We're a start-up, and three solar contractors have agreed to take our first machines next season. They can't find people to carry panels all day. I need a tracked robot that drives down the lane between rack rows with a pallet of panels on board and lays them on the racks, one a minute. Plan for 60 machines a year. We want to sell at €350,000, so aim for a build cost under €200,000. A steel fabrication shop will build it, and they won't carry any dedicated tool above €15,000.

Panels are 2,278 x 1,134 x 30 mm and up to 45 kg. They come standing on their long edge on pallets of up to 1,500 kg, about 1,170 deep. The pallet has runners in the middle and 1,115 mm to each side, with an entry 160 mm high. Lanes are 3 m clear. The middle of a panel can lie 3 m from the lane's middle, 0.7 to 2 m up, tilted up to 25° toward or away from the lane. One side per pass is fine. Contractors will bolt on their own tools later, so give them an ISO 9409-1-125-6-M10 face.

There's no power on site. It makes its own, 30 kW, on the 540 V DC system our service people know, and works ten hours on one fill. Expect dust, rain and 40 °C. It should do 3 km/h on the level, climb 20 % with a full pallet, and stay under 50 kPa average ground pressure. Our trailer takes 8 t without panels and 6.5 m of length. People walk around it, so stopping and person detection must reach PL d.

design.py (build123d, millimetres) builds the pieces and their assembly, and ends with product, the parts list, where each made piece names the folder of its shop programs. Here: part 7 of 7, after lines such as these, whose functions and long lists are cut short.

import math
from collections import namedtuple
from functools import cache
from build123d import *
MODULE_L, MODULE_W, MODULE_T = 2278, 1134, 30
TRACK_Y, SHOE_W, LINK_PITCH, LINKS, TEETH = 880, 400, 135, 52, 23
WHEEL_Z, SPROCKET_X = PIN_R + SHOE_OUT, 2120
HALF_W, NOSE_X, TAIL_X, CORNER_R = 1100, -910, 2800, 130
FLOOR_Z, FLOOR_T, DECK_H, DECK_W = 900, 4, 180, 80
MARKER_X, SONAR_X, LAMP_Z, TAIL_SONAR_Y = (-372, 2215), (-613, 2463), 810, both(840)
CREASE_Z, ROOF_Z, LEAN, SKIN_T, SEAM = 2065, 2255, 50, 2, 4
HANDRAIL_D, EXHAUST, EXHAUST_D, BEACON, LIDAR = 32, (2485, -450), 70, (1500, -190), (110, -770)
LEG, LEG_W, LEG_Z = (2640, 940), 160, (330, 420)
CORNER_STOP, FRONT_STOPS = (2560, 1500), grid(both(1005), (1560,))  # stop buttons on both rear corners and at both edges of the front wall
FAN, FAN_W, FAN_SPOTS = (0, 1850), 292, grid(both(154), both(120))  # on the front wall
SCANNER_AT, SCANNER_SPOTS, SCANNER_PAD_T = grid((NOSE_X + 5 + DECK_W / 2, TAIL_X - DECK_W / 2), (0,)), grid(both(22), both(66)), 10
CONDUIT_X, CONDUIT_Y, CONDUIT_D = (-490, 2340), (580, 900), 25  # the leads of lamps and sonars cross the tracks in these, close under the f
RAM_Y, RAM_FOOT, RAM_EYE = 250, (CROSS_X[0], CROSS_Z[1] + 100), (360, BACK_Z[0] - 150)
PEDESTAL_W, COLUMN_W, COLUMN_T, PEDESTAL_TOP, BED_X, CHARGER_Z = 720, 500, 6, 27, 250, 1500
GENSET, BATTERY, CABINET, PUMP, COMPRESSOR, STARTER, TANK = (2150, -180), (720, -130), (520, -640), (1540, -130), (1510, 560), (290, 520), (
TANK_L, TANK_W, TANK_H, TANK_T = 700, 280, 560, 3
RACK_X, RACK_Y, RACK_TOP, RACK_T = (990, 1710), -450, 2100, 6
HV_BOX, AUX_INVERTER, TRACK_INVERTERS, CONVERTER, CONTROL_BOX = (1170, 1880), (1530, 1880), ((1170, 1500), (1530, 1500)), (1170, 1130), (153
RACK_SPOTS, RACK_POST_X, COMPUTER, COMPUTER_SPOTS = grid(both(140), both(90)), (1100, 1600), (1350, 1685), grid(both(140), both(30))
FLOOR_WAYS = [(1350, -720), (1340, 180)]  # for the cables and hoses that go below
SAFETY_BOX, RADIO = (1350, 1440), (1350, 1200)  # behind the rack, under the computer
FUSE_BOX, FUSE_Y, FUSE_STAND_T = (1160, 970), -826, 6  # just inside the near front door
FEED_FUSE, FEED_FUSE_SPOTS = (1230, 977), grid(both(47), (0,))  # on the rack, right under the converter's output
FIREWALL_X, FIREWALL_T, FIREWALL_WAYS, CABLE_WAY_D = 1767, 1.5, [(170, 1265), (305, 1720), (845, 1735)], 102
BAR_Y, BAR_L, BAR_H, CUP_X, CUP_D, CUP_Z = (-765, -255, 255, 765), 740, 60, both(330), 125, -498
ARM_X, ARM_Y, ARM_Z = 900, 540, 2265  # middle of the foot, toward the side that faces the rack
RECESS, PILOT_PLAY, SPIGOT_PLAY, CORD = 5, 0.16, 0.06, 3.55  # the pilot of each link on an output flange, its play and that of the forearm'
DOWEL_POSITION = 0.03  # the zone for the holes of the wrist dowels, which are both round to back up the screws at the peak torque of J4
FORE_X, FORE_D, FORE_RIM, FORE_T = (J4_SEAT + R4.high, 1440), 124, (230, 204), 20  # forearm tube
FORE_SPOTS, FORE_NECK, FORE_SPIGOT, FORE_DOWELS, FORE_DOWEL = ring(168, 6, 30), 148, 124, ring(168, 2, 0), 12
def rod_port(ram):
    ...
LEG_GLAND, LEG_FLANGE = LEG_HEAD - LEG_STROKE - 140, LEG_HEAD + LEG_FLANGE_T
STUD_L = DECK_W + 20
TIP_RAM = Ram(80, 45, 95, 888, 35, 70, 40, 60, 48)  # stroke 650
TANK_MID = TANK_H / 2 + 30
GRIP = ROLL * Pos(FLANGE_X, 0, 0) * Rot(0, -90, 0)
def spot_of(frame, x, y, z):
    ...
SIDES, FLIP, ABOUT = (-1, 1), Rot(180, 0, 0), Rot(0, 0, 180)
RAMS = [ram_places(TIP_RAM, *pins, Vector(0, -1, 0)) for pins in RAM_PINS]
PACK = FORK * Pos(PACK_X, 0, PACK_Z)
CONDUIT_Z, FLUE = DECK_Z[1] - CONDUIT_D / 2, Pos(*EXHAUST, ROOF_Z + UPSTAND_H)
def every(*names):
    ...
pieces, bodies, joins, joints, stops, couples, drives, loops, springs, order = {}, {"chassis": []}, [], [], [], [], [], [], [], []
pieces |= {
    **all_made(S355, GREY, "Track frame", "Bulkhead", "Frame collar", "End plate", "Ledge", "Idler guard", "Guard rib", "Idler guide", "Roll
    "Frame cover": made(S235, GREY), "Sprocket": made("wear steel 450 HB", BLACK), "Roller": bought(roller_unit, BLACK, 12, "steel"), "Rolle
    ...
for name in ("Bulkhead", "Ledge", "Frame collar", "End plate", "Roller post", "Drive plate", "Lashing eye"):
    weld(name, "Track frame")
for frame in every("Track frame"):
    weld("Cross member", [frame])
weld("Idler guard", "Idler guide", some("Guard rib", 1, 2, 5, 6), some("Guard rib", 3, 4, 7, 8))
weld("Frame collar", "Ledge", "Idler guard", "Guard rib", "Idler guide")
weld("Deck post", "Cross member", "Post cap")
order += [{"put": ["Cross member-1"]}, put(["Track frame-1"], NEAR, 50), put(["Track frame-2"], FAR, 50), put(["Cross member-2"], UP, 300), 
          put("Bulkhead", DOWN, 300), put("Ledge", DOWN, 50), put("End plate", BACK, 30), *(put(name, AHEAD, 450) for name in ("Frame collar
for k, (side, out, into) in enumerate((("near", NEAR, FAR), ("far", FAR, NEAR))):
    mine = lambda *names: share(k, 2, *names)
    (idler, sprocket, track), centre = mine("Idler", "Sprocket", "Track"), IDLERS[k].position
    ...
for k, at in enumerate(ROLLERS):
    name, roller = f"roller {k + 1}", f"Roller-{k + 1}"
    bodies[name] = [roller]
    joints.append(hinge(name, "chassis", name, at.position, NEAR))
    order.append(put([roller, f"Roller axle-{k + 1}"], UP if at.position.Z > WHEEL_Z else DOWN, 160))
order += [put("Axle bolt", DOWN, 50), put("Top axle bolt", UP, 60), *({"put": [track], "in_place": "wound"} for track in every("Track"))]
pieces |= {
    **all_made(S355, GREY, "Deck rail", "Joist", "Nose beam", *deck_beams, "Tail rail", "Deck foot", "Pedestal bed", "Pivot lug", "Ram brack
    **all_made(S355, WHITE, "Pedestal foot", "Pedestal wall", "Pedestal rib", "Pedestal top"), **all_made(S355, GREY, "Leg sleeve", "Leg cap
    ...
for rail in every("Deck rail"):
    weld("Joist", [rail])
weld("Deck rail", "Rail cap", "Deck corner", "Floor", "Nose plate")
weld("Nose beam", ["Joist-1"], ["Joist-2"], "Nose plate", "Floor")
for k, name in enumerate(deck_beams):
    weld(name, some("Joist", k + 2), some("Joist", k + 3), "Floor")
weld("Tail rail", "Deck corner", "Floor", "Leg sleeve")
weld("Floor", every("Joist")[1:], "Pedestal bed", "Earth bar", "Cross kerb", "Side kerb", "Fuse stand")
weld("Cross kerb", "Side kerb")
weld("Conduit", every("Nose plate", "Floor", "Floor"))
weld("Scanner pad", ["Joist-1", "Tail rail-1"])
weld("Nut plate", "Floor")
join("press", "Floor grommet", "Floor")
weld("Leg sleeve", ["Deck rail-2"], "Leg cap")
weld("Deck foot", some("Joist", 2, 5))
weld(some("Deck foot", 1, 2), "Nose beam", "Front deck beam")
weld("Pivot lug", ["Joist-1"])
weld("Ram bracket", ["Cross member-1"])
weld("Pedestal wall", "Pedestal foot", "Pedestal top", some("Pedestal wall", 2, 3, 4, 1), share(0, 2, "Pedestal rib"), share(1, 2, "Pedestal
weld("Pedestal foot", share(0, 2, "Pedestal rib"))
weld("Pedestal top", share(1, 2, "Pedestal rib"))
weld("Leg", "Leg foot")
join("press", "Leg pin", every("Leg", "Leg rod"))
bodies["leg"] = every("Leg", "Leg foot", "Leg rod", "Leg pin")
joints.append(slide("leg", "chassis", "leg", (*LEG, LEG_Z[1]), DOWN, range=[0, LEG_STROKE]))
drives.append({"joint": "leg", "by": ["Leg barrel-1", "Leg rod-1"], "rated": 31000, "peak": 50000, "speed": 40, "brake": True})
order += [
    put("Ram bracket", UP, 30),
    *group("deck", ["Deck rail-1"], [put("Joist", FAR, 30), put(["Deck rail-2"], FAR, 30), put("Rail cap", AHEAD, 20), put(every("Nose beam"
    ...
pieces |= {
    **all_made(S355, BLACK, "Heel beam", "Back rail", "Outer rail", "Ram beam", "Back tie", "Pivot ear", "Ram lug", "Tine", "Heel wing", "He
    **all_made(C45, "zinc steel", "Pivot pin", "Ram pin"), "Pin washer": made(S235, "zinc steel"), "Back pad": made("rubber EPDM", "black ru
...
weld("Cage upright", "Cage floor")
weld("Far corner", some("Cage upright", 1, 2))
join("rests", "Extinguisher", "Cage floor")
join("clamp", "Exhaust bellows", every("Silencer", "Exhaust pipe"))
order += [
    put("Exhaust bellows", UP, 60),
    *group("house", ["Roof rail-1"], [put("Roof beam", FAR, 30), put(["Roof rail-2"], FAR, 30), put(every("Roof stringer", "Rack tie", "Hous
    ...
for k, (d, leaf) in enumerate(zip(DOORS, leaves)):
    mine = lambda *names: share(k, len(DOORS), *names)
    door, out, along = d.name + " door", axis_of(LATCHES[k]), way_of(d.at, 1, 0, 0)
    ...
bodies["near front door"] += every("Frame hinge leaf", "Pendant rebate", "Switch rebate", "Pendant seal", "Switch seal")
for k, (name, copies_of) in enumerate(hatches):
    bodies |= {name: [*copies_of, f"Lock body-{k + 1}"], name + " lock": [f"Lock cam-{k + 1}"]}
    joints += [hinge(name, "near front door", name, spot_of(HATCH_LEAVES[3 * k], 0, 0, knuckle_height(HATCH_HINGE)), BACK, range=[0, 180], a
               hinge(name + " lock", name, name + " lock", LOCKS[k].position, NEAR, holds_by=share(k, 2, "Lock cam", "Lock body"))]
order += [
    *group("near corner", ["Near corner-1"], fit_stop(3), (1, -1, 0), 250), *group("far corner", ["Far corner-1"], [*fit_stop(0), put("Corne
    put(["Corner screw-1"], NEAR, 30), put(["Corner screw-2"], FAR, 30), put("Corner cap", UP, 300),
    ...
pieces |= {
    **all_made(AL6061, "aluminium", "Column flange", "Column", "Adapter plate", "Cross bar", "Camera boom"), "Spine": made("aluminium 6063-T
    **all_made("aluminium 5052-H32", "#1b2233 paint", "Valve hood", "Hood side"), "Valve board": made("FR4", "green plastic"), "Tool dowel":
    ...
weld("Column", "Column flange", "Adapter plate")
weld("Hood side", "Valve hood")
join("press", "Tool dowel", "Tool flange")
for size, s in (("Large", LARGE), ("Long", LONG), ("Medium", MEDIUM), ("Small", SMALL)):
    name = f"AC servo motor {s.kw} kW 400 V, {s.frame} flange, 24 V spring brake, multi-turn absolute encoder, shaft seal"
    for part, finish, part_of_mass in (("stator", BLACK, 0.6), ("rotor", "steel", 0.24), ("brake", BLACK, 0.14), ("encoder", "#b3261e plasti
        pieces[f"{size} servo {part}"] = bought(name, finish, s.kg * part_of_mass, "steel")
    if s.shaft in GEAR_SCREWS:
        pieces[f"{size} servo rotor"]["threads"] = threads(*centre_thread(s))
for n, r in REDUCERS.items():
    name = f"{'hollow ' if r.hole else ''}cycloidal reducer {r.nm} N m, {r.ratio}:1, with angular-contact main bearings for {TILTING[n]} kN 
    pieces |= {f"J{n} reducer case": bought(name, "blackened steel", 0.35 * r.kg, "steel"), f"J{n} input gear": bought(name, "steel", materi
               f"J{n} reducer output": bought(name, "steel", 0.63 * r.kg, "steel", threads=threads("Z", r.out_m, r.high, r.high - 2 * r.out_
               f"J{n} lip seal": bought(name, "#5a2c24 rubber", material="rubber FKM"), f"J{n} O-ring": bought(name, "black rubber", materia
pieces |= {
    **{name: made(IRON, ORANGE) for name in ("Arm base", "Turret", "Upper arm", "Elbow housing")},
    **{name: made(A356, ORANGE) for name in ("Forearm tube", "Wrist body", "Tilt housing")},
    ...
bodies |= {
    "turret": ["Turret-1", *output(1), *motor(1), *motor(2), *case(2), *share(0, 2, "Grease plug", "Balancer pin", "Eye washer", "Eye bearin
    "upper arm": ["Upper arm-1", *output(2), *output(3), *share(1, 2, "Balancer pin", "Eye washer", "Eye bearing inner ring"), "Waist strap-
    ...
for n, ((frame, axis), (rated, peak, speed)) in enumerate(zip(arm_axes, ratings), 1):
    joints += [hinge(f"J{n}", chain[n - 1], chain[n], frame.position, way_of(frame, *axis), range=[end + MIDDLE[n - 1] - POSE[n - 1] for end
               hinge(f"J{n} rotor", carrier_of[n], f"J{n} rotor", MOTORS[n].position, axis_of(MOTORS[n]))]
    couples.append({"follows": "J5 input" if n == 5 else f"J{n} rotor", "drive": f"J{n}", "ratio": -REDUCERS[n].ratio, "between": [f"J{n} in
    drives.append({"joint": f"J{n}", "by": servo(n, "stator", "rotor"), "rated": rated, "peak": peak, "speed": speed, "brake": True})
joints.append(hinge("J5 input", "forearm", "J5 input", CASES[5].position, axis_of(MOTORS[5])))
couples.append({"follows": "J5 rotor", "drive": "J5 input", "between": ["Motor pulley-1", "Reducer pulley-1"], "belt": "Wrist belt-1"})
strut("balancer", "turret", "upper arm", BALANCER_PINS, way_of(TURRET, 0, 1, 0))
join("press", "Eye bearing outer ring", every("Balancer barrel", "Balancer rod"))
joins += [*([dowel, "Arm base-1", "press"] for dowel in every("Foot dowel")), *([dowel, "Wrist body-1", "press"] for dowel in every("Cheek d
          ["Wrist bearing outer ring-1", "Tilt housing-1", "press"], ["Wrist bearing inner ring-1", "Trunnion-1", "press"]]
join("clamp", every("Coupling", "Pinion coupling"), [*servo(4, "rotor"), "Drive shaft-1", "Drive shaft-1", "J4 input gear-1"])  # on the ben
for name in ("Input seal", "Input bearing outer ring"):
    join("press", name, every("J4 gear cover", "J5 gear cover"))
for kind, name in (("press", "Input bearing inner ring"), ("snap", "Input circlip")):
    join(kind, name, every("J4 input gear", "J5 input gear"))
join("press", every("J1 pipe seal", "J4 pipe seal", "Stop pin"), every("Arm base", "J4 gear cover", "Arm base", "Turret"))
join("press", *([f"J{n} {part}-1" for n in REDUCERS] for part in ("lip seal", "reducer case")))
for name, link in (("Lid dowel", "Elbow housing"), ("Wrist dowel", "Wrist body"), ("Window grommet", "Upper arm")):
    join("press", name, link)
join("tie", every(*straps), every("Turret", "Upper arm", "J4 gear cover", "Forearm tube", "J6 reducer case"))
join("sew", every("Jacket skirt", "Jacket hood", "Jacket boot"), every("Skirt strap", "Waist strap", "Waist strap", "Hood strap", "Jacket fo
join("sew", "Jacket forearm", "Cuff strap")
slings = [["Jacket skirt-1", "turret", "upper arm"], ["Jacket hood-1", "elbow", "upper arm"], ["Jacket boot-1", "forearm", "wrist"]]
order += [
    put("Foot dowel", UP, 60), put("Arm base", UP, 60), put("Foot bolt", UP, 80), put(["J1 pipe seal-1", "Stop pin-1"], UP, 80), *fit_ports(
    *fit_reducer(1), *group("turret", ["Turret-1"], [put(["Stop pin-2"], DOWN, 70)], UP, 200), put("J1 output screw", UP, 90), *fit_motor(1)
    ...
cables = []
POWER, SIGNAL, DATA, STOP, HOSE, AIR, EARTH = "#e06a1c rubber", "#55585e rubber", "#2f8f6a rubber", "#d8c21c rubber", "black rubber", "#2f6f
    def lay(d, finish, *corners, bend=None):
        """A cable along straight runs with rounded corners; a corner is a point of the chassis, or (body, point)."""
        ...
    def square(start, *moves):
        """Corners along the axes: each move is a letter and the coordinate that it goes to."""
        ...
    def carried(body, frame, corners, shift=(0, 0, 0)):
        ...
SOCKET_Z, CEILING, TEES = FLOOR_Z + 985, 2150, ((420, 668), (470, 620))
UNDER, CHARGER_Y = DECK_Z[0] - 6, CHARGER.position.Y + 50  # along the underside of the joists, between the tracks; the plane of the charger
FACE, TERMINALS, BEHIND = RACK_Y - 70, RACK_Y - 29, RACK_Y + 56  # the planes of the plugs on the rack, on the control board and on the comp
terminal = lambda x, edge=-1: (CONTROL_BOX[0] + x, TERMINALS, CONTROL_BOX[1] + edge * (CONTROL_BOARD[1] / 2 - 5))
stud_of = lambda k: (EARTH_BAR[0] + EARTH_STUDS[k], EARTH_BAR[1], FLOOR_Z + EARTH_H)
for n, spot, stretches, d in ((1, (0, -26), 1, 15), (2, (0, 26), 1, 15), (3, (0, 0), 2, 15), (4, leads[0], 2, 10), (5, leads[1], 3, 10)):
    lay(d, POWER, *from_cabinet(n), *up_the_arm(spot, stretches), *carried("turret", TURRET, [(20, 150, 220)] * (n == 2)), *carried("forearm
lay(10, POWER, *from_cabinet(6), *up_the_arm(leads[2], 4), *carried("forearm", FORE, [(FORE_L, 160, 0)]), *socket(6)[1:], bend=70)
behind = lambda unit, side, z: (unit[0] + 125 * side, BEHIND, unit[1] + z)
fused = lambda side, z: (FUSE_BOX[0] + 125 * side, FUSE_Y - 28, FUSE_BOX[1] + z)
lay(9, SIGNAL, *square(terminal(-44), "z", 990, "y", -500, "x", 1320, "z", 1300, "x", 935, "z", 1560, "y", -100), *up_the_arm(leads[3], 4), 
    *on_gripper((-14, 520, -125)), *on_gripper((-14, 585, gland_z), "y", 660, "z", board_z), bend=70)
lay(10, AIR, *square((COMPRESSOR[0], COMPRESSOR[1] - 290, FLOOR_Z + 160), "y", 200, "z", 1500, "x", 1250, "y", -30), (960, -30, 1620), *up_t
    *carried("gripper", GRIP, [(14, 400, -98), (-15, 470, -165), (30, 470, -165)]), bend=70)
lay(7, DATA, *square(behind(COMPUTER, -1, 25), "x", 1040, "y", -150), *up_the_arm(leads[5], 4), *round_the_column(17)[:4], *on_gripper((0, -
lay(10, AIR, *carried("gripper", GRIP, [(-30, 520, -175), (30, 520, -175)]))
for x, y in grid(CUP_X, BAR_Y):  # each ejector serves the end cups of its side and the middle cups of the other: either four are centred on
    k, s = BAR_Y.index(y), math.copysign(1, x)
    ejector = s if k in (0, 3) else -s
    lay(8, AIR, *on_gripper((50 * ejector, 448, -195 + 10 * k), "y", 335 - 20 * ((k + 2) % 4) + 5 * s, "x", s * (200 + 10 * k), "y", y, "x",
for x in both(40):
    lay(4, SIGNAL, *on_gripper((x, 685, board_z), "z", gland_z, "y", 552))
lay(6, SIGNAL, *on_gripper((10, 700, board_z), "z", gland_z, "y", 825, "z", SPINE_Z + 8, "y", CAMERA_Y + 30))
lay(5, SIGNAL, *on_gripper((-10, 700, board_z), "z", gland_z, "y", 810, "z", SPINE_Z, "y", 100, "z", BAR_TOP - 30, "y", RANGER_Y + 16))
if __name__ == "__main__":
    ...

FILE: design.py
    for d, finish, start, *moves in (
        (22, POWER, (BATTERY[0] + 440, BATTERY[1], FLOOR_Z + 520), "z", 1600, "x", 965, "y", FACE - 70, "z", 1880, "x", HV_BOX[0] - 125),
        (18, HOSE, (GENSET[0], GENSET[1] + 485, FLOOR_Z + 700), "z", FIREWALL_WAYS[1][1], "x", 1700, "z", 1850, "x", 1310, "y", CHARGER_Y, "x", ARM_X + 60, "z", CHARGER_Z + 230),  # to the charger, from it, and its CAN
        (18, POWER, (ARM_X - 60, CHARGER_Y, CHARGER_Z + 230), "z", 1900, "x", HV_BOX[0] + 190, "z", CEILING, "y", FACE, "x", HV_BOX[0], "z", HV_BOX[1] + 130),
        (6, SIGNAL, (BATTERY[0] + 470, BATTERY[1] + 60, FLOOR_Z + 520), "z", 1470, "y", CHARGER_Y, "x", ARM_X + 125),
        (14, POWER, (HV_BOX[0] + 125, FACE, 1900), "x", AUX_INVERTER[0] - 125),
        (14, POWER, (HV_BOX[0], FACE, HV_BOX[1] - 130), "z", TRACK_INVERTERS[0][1] + 140),
        (14, POWER, (HV_BOX[0] + 125, FACE, 1800), "x", 1350, "z", 1560, "x", TRACK_INVERTERS[1][0] - 125),
        (8, POWER, (HV_BOX[0] - 125, FACE + 20, 1780), "x", 1000, "z", CONVERTER[1], "x", CONVERTER[0] - 125),
        *((18, POWER, (x, FACE, 1360), "z", 1270, "y", FLOOR_WAYS[0][1] + 20 * s, "x", FLOOR_WAYS[0][0] + 30 * s, "z", 790, "x", 1273 + 12 * s, "y", -560, "z", 560, "y", 300 * s, "x", SPROCKET_X, "y", s * (TRACK_Y - 455), "z", WHEEL_Z + 100)
          for s, (x, _) in zip(SIDES, TRACK_INVERTERS)),
        (16, HOSE, (AUX_INVERTER[0] - 80, FACE - 60, 2030), "z", CEILING + 25, "x", 900, "y", CABINET[1] + 150, "x", CABINET[0] + 200, "z", SOCKET_Z),
        (11, HOSE, (PUMP[0], FACE, 2030), "z", CEILING, "y", PUMP[1] - 70, "z", FLOOR_Z + 660),
        (9, HOSE, (AUX_INVERTER[0] + 70, FACE, 2030), "z", CEILING - 25, "y", COMPRESSOR[1], "z", FLOOR_Z + 380, "x", COMPRESSOR[0] + 75),
        (14, HOSE, (CONVERTER[0] - 60, FACE + 20, 1020), "z", 950, "x", 970, "y", -412, "z", 1450, "x", STARTER[0] + 125, "y", STARTER[1] - 130, "z", FLOOR_Z + 245),
        (16, HOSE, (STARTER[0] + 125, STARTER[1] - 139, FLOOR_Z + 236), "y", 170, "z", 1250, "x", 1830, "y", -120, "x", GENSET[0] - 260),
        (16, HOSE, (STARTER[0] - 125, STARTER[1] - 130, FLOOR_Z + 245), "z", 1250, "y", STARTER[1] + 130, "z", FLOOR_Z + 245),
        (14, HOSE, stud_of(4), "z", 1000, "y", -340, "x", 1285, "y", 150, "x", 490, "z", 1230, "y", STARTER[1] + 130, "x", STARTER[0] + 125, "z", FLOOR_Z + 245),
        (8, EARTH, stud_of(0), "z", 990, "x", 940, "y", -500, "x", CABINET[0] + 385),
        (8, EARTH, stud_of(1), "z", 1010, "y", RACK_Y + RACK_T),
        (8, EARTH, stud_of(2), "z", 1060, "y", -250, "x", BATTERY[0] + 540),
        (8, EARTH, stud_of(3), "z", 1040, "y", -350, "x", 1710, "y", 185, "z", 1285, "x", GENSET[0] - 185),
        (14, HOSE, (FEED_FUSE[0] - 20, RACK_Y - 13, CONVERTER[1] - 110), "z", FEED_FUSE[1] + 18),  # through the feed fuse to the fuse box, and its six ways
        (10, HOSE, (FEED_FUSE[0] + 20, RACK_Y - 13, FEED_FUSE[1] - 18), "z", 915, "y", FUSE_Y + 45, "z", 1100, "y", FUSE_Y - 28, "z", FUSE_BOX[1] + 60),
        (7, HOSE, terminal(-63), "z", 1025, "y", -600, "z", FUSE_BOX[1], "y", FUSE_Y - 28, "x", FUSE_BOX[0] + 125),
        (7, HOSE, fused(-1, 40), "x", 982, "y", -790, "z", RADIO[1] - 40, "y", BEHIND, "x", RADIO[0] - 125),
        (7, HOSE, fused(-1, 20), "x", 982, "y", -770, "z", 1130, "y", BEHIND, "x", 1150, "y", BEHIND - 44, "z", SAFETY_BOX[1] - 55, "x", SAFETY_BOX[0] - 125),
        (7, HOSE, fused(-1, 0), "x", 982, "y", -750, "z", 1110, "y", BEHIND, "x", 1135, "y", BEHIND - 44, "z", COMPUTER[1] + 75, "x", COMPUTER[0] - 125),
        (7, HOSE, fused(-1, -30), "x", 920, "z", 1200, "y", BEHIND, "x", 90, "z", 1600, "y", FAN[0], "z", FAN[1] - 129),
        (6, HOSE, fused(1, -30), "x", 1738, "y", -600, "z", AUX_INVERTER[1], "y", FACE, "x", AUX_INVERTER[0] + 125),
        (7, STOP, (RADIO[0], BEHIND, RADIO[1] + 60), "z", SAFETY_BOX[1] - 70),  # the radio's stop and reset, its commands and its antenna
        (7, SIGNAL, (RADIO[0] - 125, BEHIND - 26, RADIO[1] + 30), "x", 1170, "z", COMPUTER[1] - 65, "x", COMPUTER[0] - 125),
        (5, SIGNAL, behind(RADIO, 1, 30), "x", 1550, "y", -425, "z", 2040, "x", BEACON[0], "y", BEACON[1] - 6, "z", ROOF_Z - 30),
        (7, DATA, behind(COMPUTER, -1, 60), "x", CABINET[0] + 150, "z", SOCKET_Z + 70, "y", CABINET[1] + 150, "z", SOCKET_Z),  # the arm's motion commands
        (6, SIGNAL, behind(COMPUTER, -1, -20), "x", BATTERY[0] + 470, "y", BATTERY[1] - 60, "z", FLOOR_Z + 520),
        (6, SIGNAL, (AUX_INVERTER[0] + 60, FACE, TRACK_INVERTERS[1][1] + 140), "z", AUX_INVERTER[1] - 150),
        (6, SIGNAL, terminal(-22), "z", 1012, "y", -515, "x", 1360, "z", 1390, "x", TRACK_INVERTERS[1][0] - 125),
        (6, SIGNAL, (TRACK_INVERTERS[1][0] - 125, FACE, 1420), "x", TRACK_INVERTERS[0][0] + 125),
        (7, SIGNAL, terminal(-24), "z", 975, "y", -510, "x", 1750, "y", -20, "z", FLOOR_Z + 380, "x", PUMP[0] + 70),
        (7, SIGNAL, terminal(-20), "z", 950, "y", -525, "x", 1722, "y", 150, "z", 1280, "x", 1850, "z", 1530, "y", GENSET[1] + 485, "x", GENSET[0] - 140),
        (6, SIGNAL, terminal(14, 1), "z", 1290, "x", 1752, "z", CEILING + 30, "y", BEACON[1], "x", BEACON[0] + 4, "z", ROOF_Z - 30),
        (6, SIGNAL, (COMPUTER[0] + 60, BEHIND, COMPUTER[1] + 90), "z", 2060, "y", BEACON[1], "x", BEACON[0] - 4, "z", ROOF_Z - 30),
        (8, SIGNAL, terminal(-17), "z", 965, "x", 955, "y", -430, "z", 1555, "y", BEHIND, "x", COMPUTER[0], "z", COMPUTER[1] - 90),
        (7, SIGNAL, (COMPUTER[0] - 60, BEHIND, COMPUTER[1] + 90), "z", 2020, "x", 920, "z", CEILING - 40, "y", LIDAR[1], "x", LIDAR[0], "z", ROOF_Z - 30),
        (7, STOP, behind(SAFETY_BOX, 1, 50), "x", 1680, "z", 1762, "y", FIREWALL_WAYS[2][0], "x", 2485, "y", HALF_W - 25, "z", CORNER_STOP[1], "x", CORNER_STOP[0] - 16),  # the stop buttons and the scanners
        (7, STOP, behind(SAFETY_BOX, 1, 30), "x", 1715, "z", FIREWALL_WAYS[1][1] + 15, "y", FIREWALL_WAYS[1][0] - 25, "x", 1810, "z", 2040, "y", -880, "x", 2485, "y", 25 - HALF_W, "z", CORNER_STOP[1], "x", CORNER_STOP[0] - 16),
        *((7, STOP, behind(SAFETY_BOX, -1, 48 - 8 * s), "x", 112, "y", y - 11 * s, "x", 26, "z", high - 21) for s, (y, high) in zip(SIDES, FRONT_STOPS)),
        *((7, STOP, (FLOOR_WAYS[1][0] + 40 * s, BEHIND, SAFETY_BOX[1] - 70), "z", 1320, "y", -200, "z", 1100, "y", FLOOR_WAYS[1][1] + 15, "z", UNDER - 26, "x", x - 200 * s, "y", y, "x", x - 52 * s) for s, (x, y) in zip(SIDES, SCANNER_AT)),
        (8, STOP, (SAFETY_BOX[0] - 80, BEHIND, SAFETY_BOX[1] + 70), "z", 1540, "x", CABINET[0] + 240, "z", SOCKET_Z + 70, "y", CABINET[1] + 150, "z", SOCKET_Z),  # the five safe outputs
        (8, STOP, behind(SAFETY_BOX, -1, 25), "x", 982, "y", -470, "z", HV_BOX[1] + 80, "y", FACE - 20, "x", HV_BOX[0] - 125),
        *((7, STOP, behind(SAFETY_BOX, s, -20), "x", edge, "y", FACE - 20, "x", x + 125 * s) for s, edge, (x, _) in zip(SIDES, (920, 1724), TRACK_INVERTERS)),
        (7, STOP, behind(SAFETY_BOX, 1, 10), "x", 1670, "y", 10, "z", FLOOR_Z + 400, "x", PUMP[0] + 70),
        (6, SIGNAL, terminal(16), "z", 990, "y", -465, "x", 1752, "y", BEHIND, "z", SAFETY_BOX[1] - 50, "x", SAFETY_BOX[0] + 125),
        *((12, HOSE, (TANK[0] - 200 + 10 * s, TANK[1], FLOOR_Z + TANK_MID + TANK_H / 2 + 55), "z", 1650 + 10 * s, "x", 1905 + 10 * s, "y", 480 - 10 * s, "z", 1450 - 10 * s, "y", -60, "x", GENSET[0] - 146) for s in SIDES),  # fuel, there and back
        *((14, HOSE, (PUMP[0] - 20 * s, PUMP[1] + 120, FLOOR_Z + 420), "z", FIREWALL_WAYS[2][1] - 8 + 15 * s, "x", 1660, "y", FIREWALL_WAYS[2][0], "x", 2520, "y", LEG[1], "x", LEG[0] + 15 * s, "z", LEG_FLANGE + 50) for s in SIDES),
        *((17, HOSE, (PUMP[0] + 35 * s, PUMP[1] + 215, FLOOR_Z + 380), "y", FLOOR_WAYS[1][1] + 35 * s, "x", FLOOR_WAYS[1][0] + 18 * s, "z", z, "x", x) for s, (x, z) in zip(SIDES, TEES)),
    ):
        lay(d, finish, *square(start, *moves))
    for k, (s, side) in enumerate(zip(SIDES, ("near", "far"))):  # from the tees to the base port and the rod port of each ram, and the lead of its stroke sensor
        on_ram, base, front, skin = lambda *corners: carried(f"{side} ram", RAMS[k][0], corners), TIP_RAM.neck + 45, rod_port(TIP_RAM), TIP_RAM.tube / 2
        (xa, za), (xb, zb) = TEES
        lay(17, HOSE, *square((xa, FLOOR_WAYS[1][1] - 35, za), "y", s * RAM_Y, "x", 300), *on_ram((base, 0, 140), (base, 0, skin + 32)))
        lay(17, HOSE, *square((xb, FLOOR_WAYS[1][1] + 35, zb), "y", s * (RAM_Y + 50), "x", 330), *on_ram((base + 60, -50 * s, 80), (front - 90, -50 * s, 80), (front, 0, 145), (front, 0, skin + 32)))
        lay(6, SIGNAL, *square(terminal(-58 + 4 * s, 1), "z", 1318 - 6 * s, "x", 1735, "y", 105, "x", 1360 + 5 * s, "z", 1000, "y", 165 + 15 * s, "z", UNDER, *("y", 70 - RAM_Y) * (s < 0), "x", 300),
            *on_ram((base, 70 * s, 65), (base, 25 * s, 65)))
    # Sonars and lamps each have a trunk down the middle of the deck. Its branches rise inboard of the tracks, and cross them in the conduits, 200 above the shoes.
    to_sonars = behind(COMPUTER, 1, -60), "x", 1530, "y", -330, "x", 1340, "y", 60, "z", 1050, "y", 135
    to_lamps = terminal(22, 1), "z", 1250, "x", 1735, "y", 120, "x", 1390, "z", 1030, "y", 165
    for d, feed, lane, z, lag, ends_at in ((8, to_sonars, 60, UNDER - 9, 4, SONAR_X), (6, to_lamps, 100, UNDER - 18, -4, MARKER_X)):
        down, front, rear = square(*feed, "z", z, "y", lane), NOSE_X + 110 - 2 * lag, CONDUIT_X[1] + lag
        lay(d, SIGNAL, *down)
        for x in (front, rear):
            lay(d, SIGNAL, *square(down[-1], "x", x))
        for s in SIDES:
            to_stud = lambda x: ("y", s * 950, "x", x, "z", LAMP_Z, "y", s * (HALF_W - STUD_L))
            lay(d, SIGNAL, *square((front, lane, z), "y", s * (510 + 2 * lag), "z", CONDUIT_Z, "x", CONDUIT_X[0] - lag, *to_stud(ends_at[0])))
            lay(d, SIGNAL, *square((rear, lane, z), "y", s * 510, "z", CONDUIT_Z, *to_stud(ends_at[1])))
    to_tail = square((CONDUIT_X[1] + 4, 60, UNDER - 9), "x", 2420, "z", LAMP_Z, "x", 2630)
    lay(8, SIGNAL, *to_tail)
    for y in TAIL_SONAR_Y:
        lay(8, SIGNAL, *square(to_tail[-1], "y", y, "x", TAIL_X - STUD_L))

    for name, piece in pieces.items():
        if "bought" not in piece:
            piece["folder"] = name.lower().replace(" ", "_")
    wrist_joint = lambda side: {"datums": [[FORE_X[1], 0, FORE_NECK / 2], [FORE_X[1] + RECESS / 2, 0, FORE_SPIGOT / 2]],  # the joint's face and its spigot
                                "features": [{"at": [FORE_X[1] + side * FORE_T / 2, *spot], "size": "H7", "position": DOWEL_POSITION} for spot in FORE_DOWELS]}
    product = {
        "name": "Tracked solar module installation robot", "yearly": 60,
        "pieces": pieces, "bodies": bodies, "joins": joins, "joints": joints, "stops": stops, "springs": springs, "couples": couples, "loops": loops, "slings": slings, "drives": drives, "cables": cables, "order": order,
        "tools": [{"on": "Adapter plate-1", "at": list(spot_of(GRIP, 0, 0, CUP_Z)), "payload_kg": 45}, {"on": "Heel beam-1", "at": list(spot_of(PACK, MODULE_W / 2, 0, MODULE_W / 2)), "payload_kg": 1500}],  # the heaviest module, and a full pallet
        "tolerances": {"Forearm tube": wrist_joint(-1), "Wrist body": wrist_joint(1)},
        "carries": [{"on": every("Back pad"), "newtons": 15000}, {"on": ["Rung-3"], "newtons": 1000}],
        "spec": {"grams": 6200000, "size": [5100, None, None], "volts": 540, "watts": 30000},
        "show": [{"move": {"J1": -102, "J6": 75, "near track": 200, "far track": 200}, "seconds": 1.6},
                 {"move": {"J2": 35, "J3": -12, "J4": -3, "J5": -8}, "seconds": 1.2},
                 {"move": {"J2": 0, "J3": 0, "J4": 25, "J5": 8, "tip": -50}, "seconds": 1.2},
                 {"move": {"J1": -12, "J4": -3, "J6": -15, "tip": 0, "near track": 400, "far track": 400}, "seconds": 1.4},
                 {"move": {"J2": -6, "J3": 16, "J5": -8}, "seconds": 0.8}],
    }
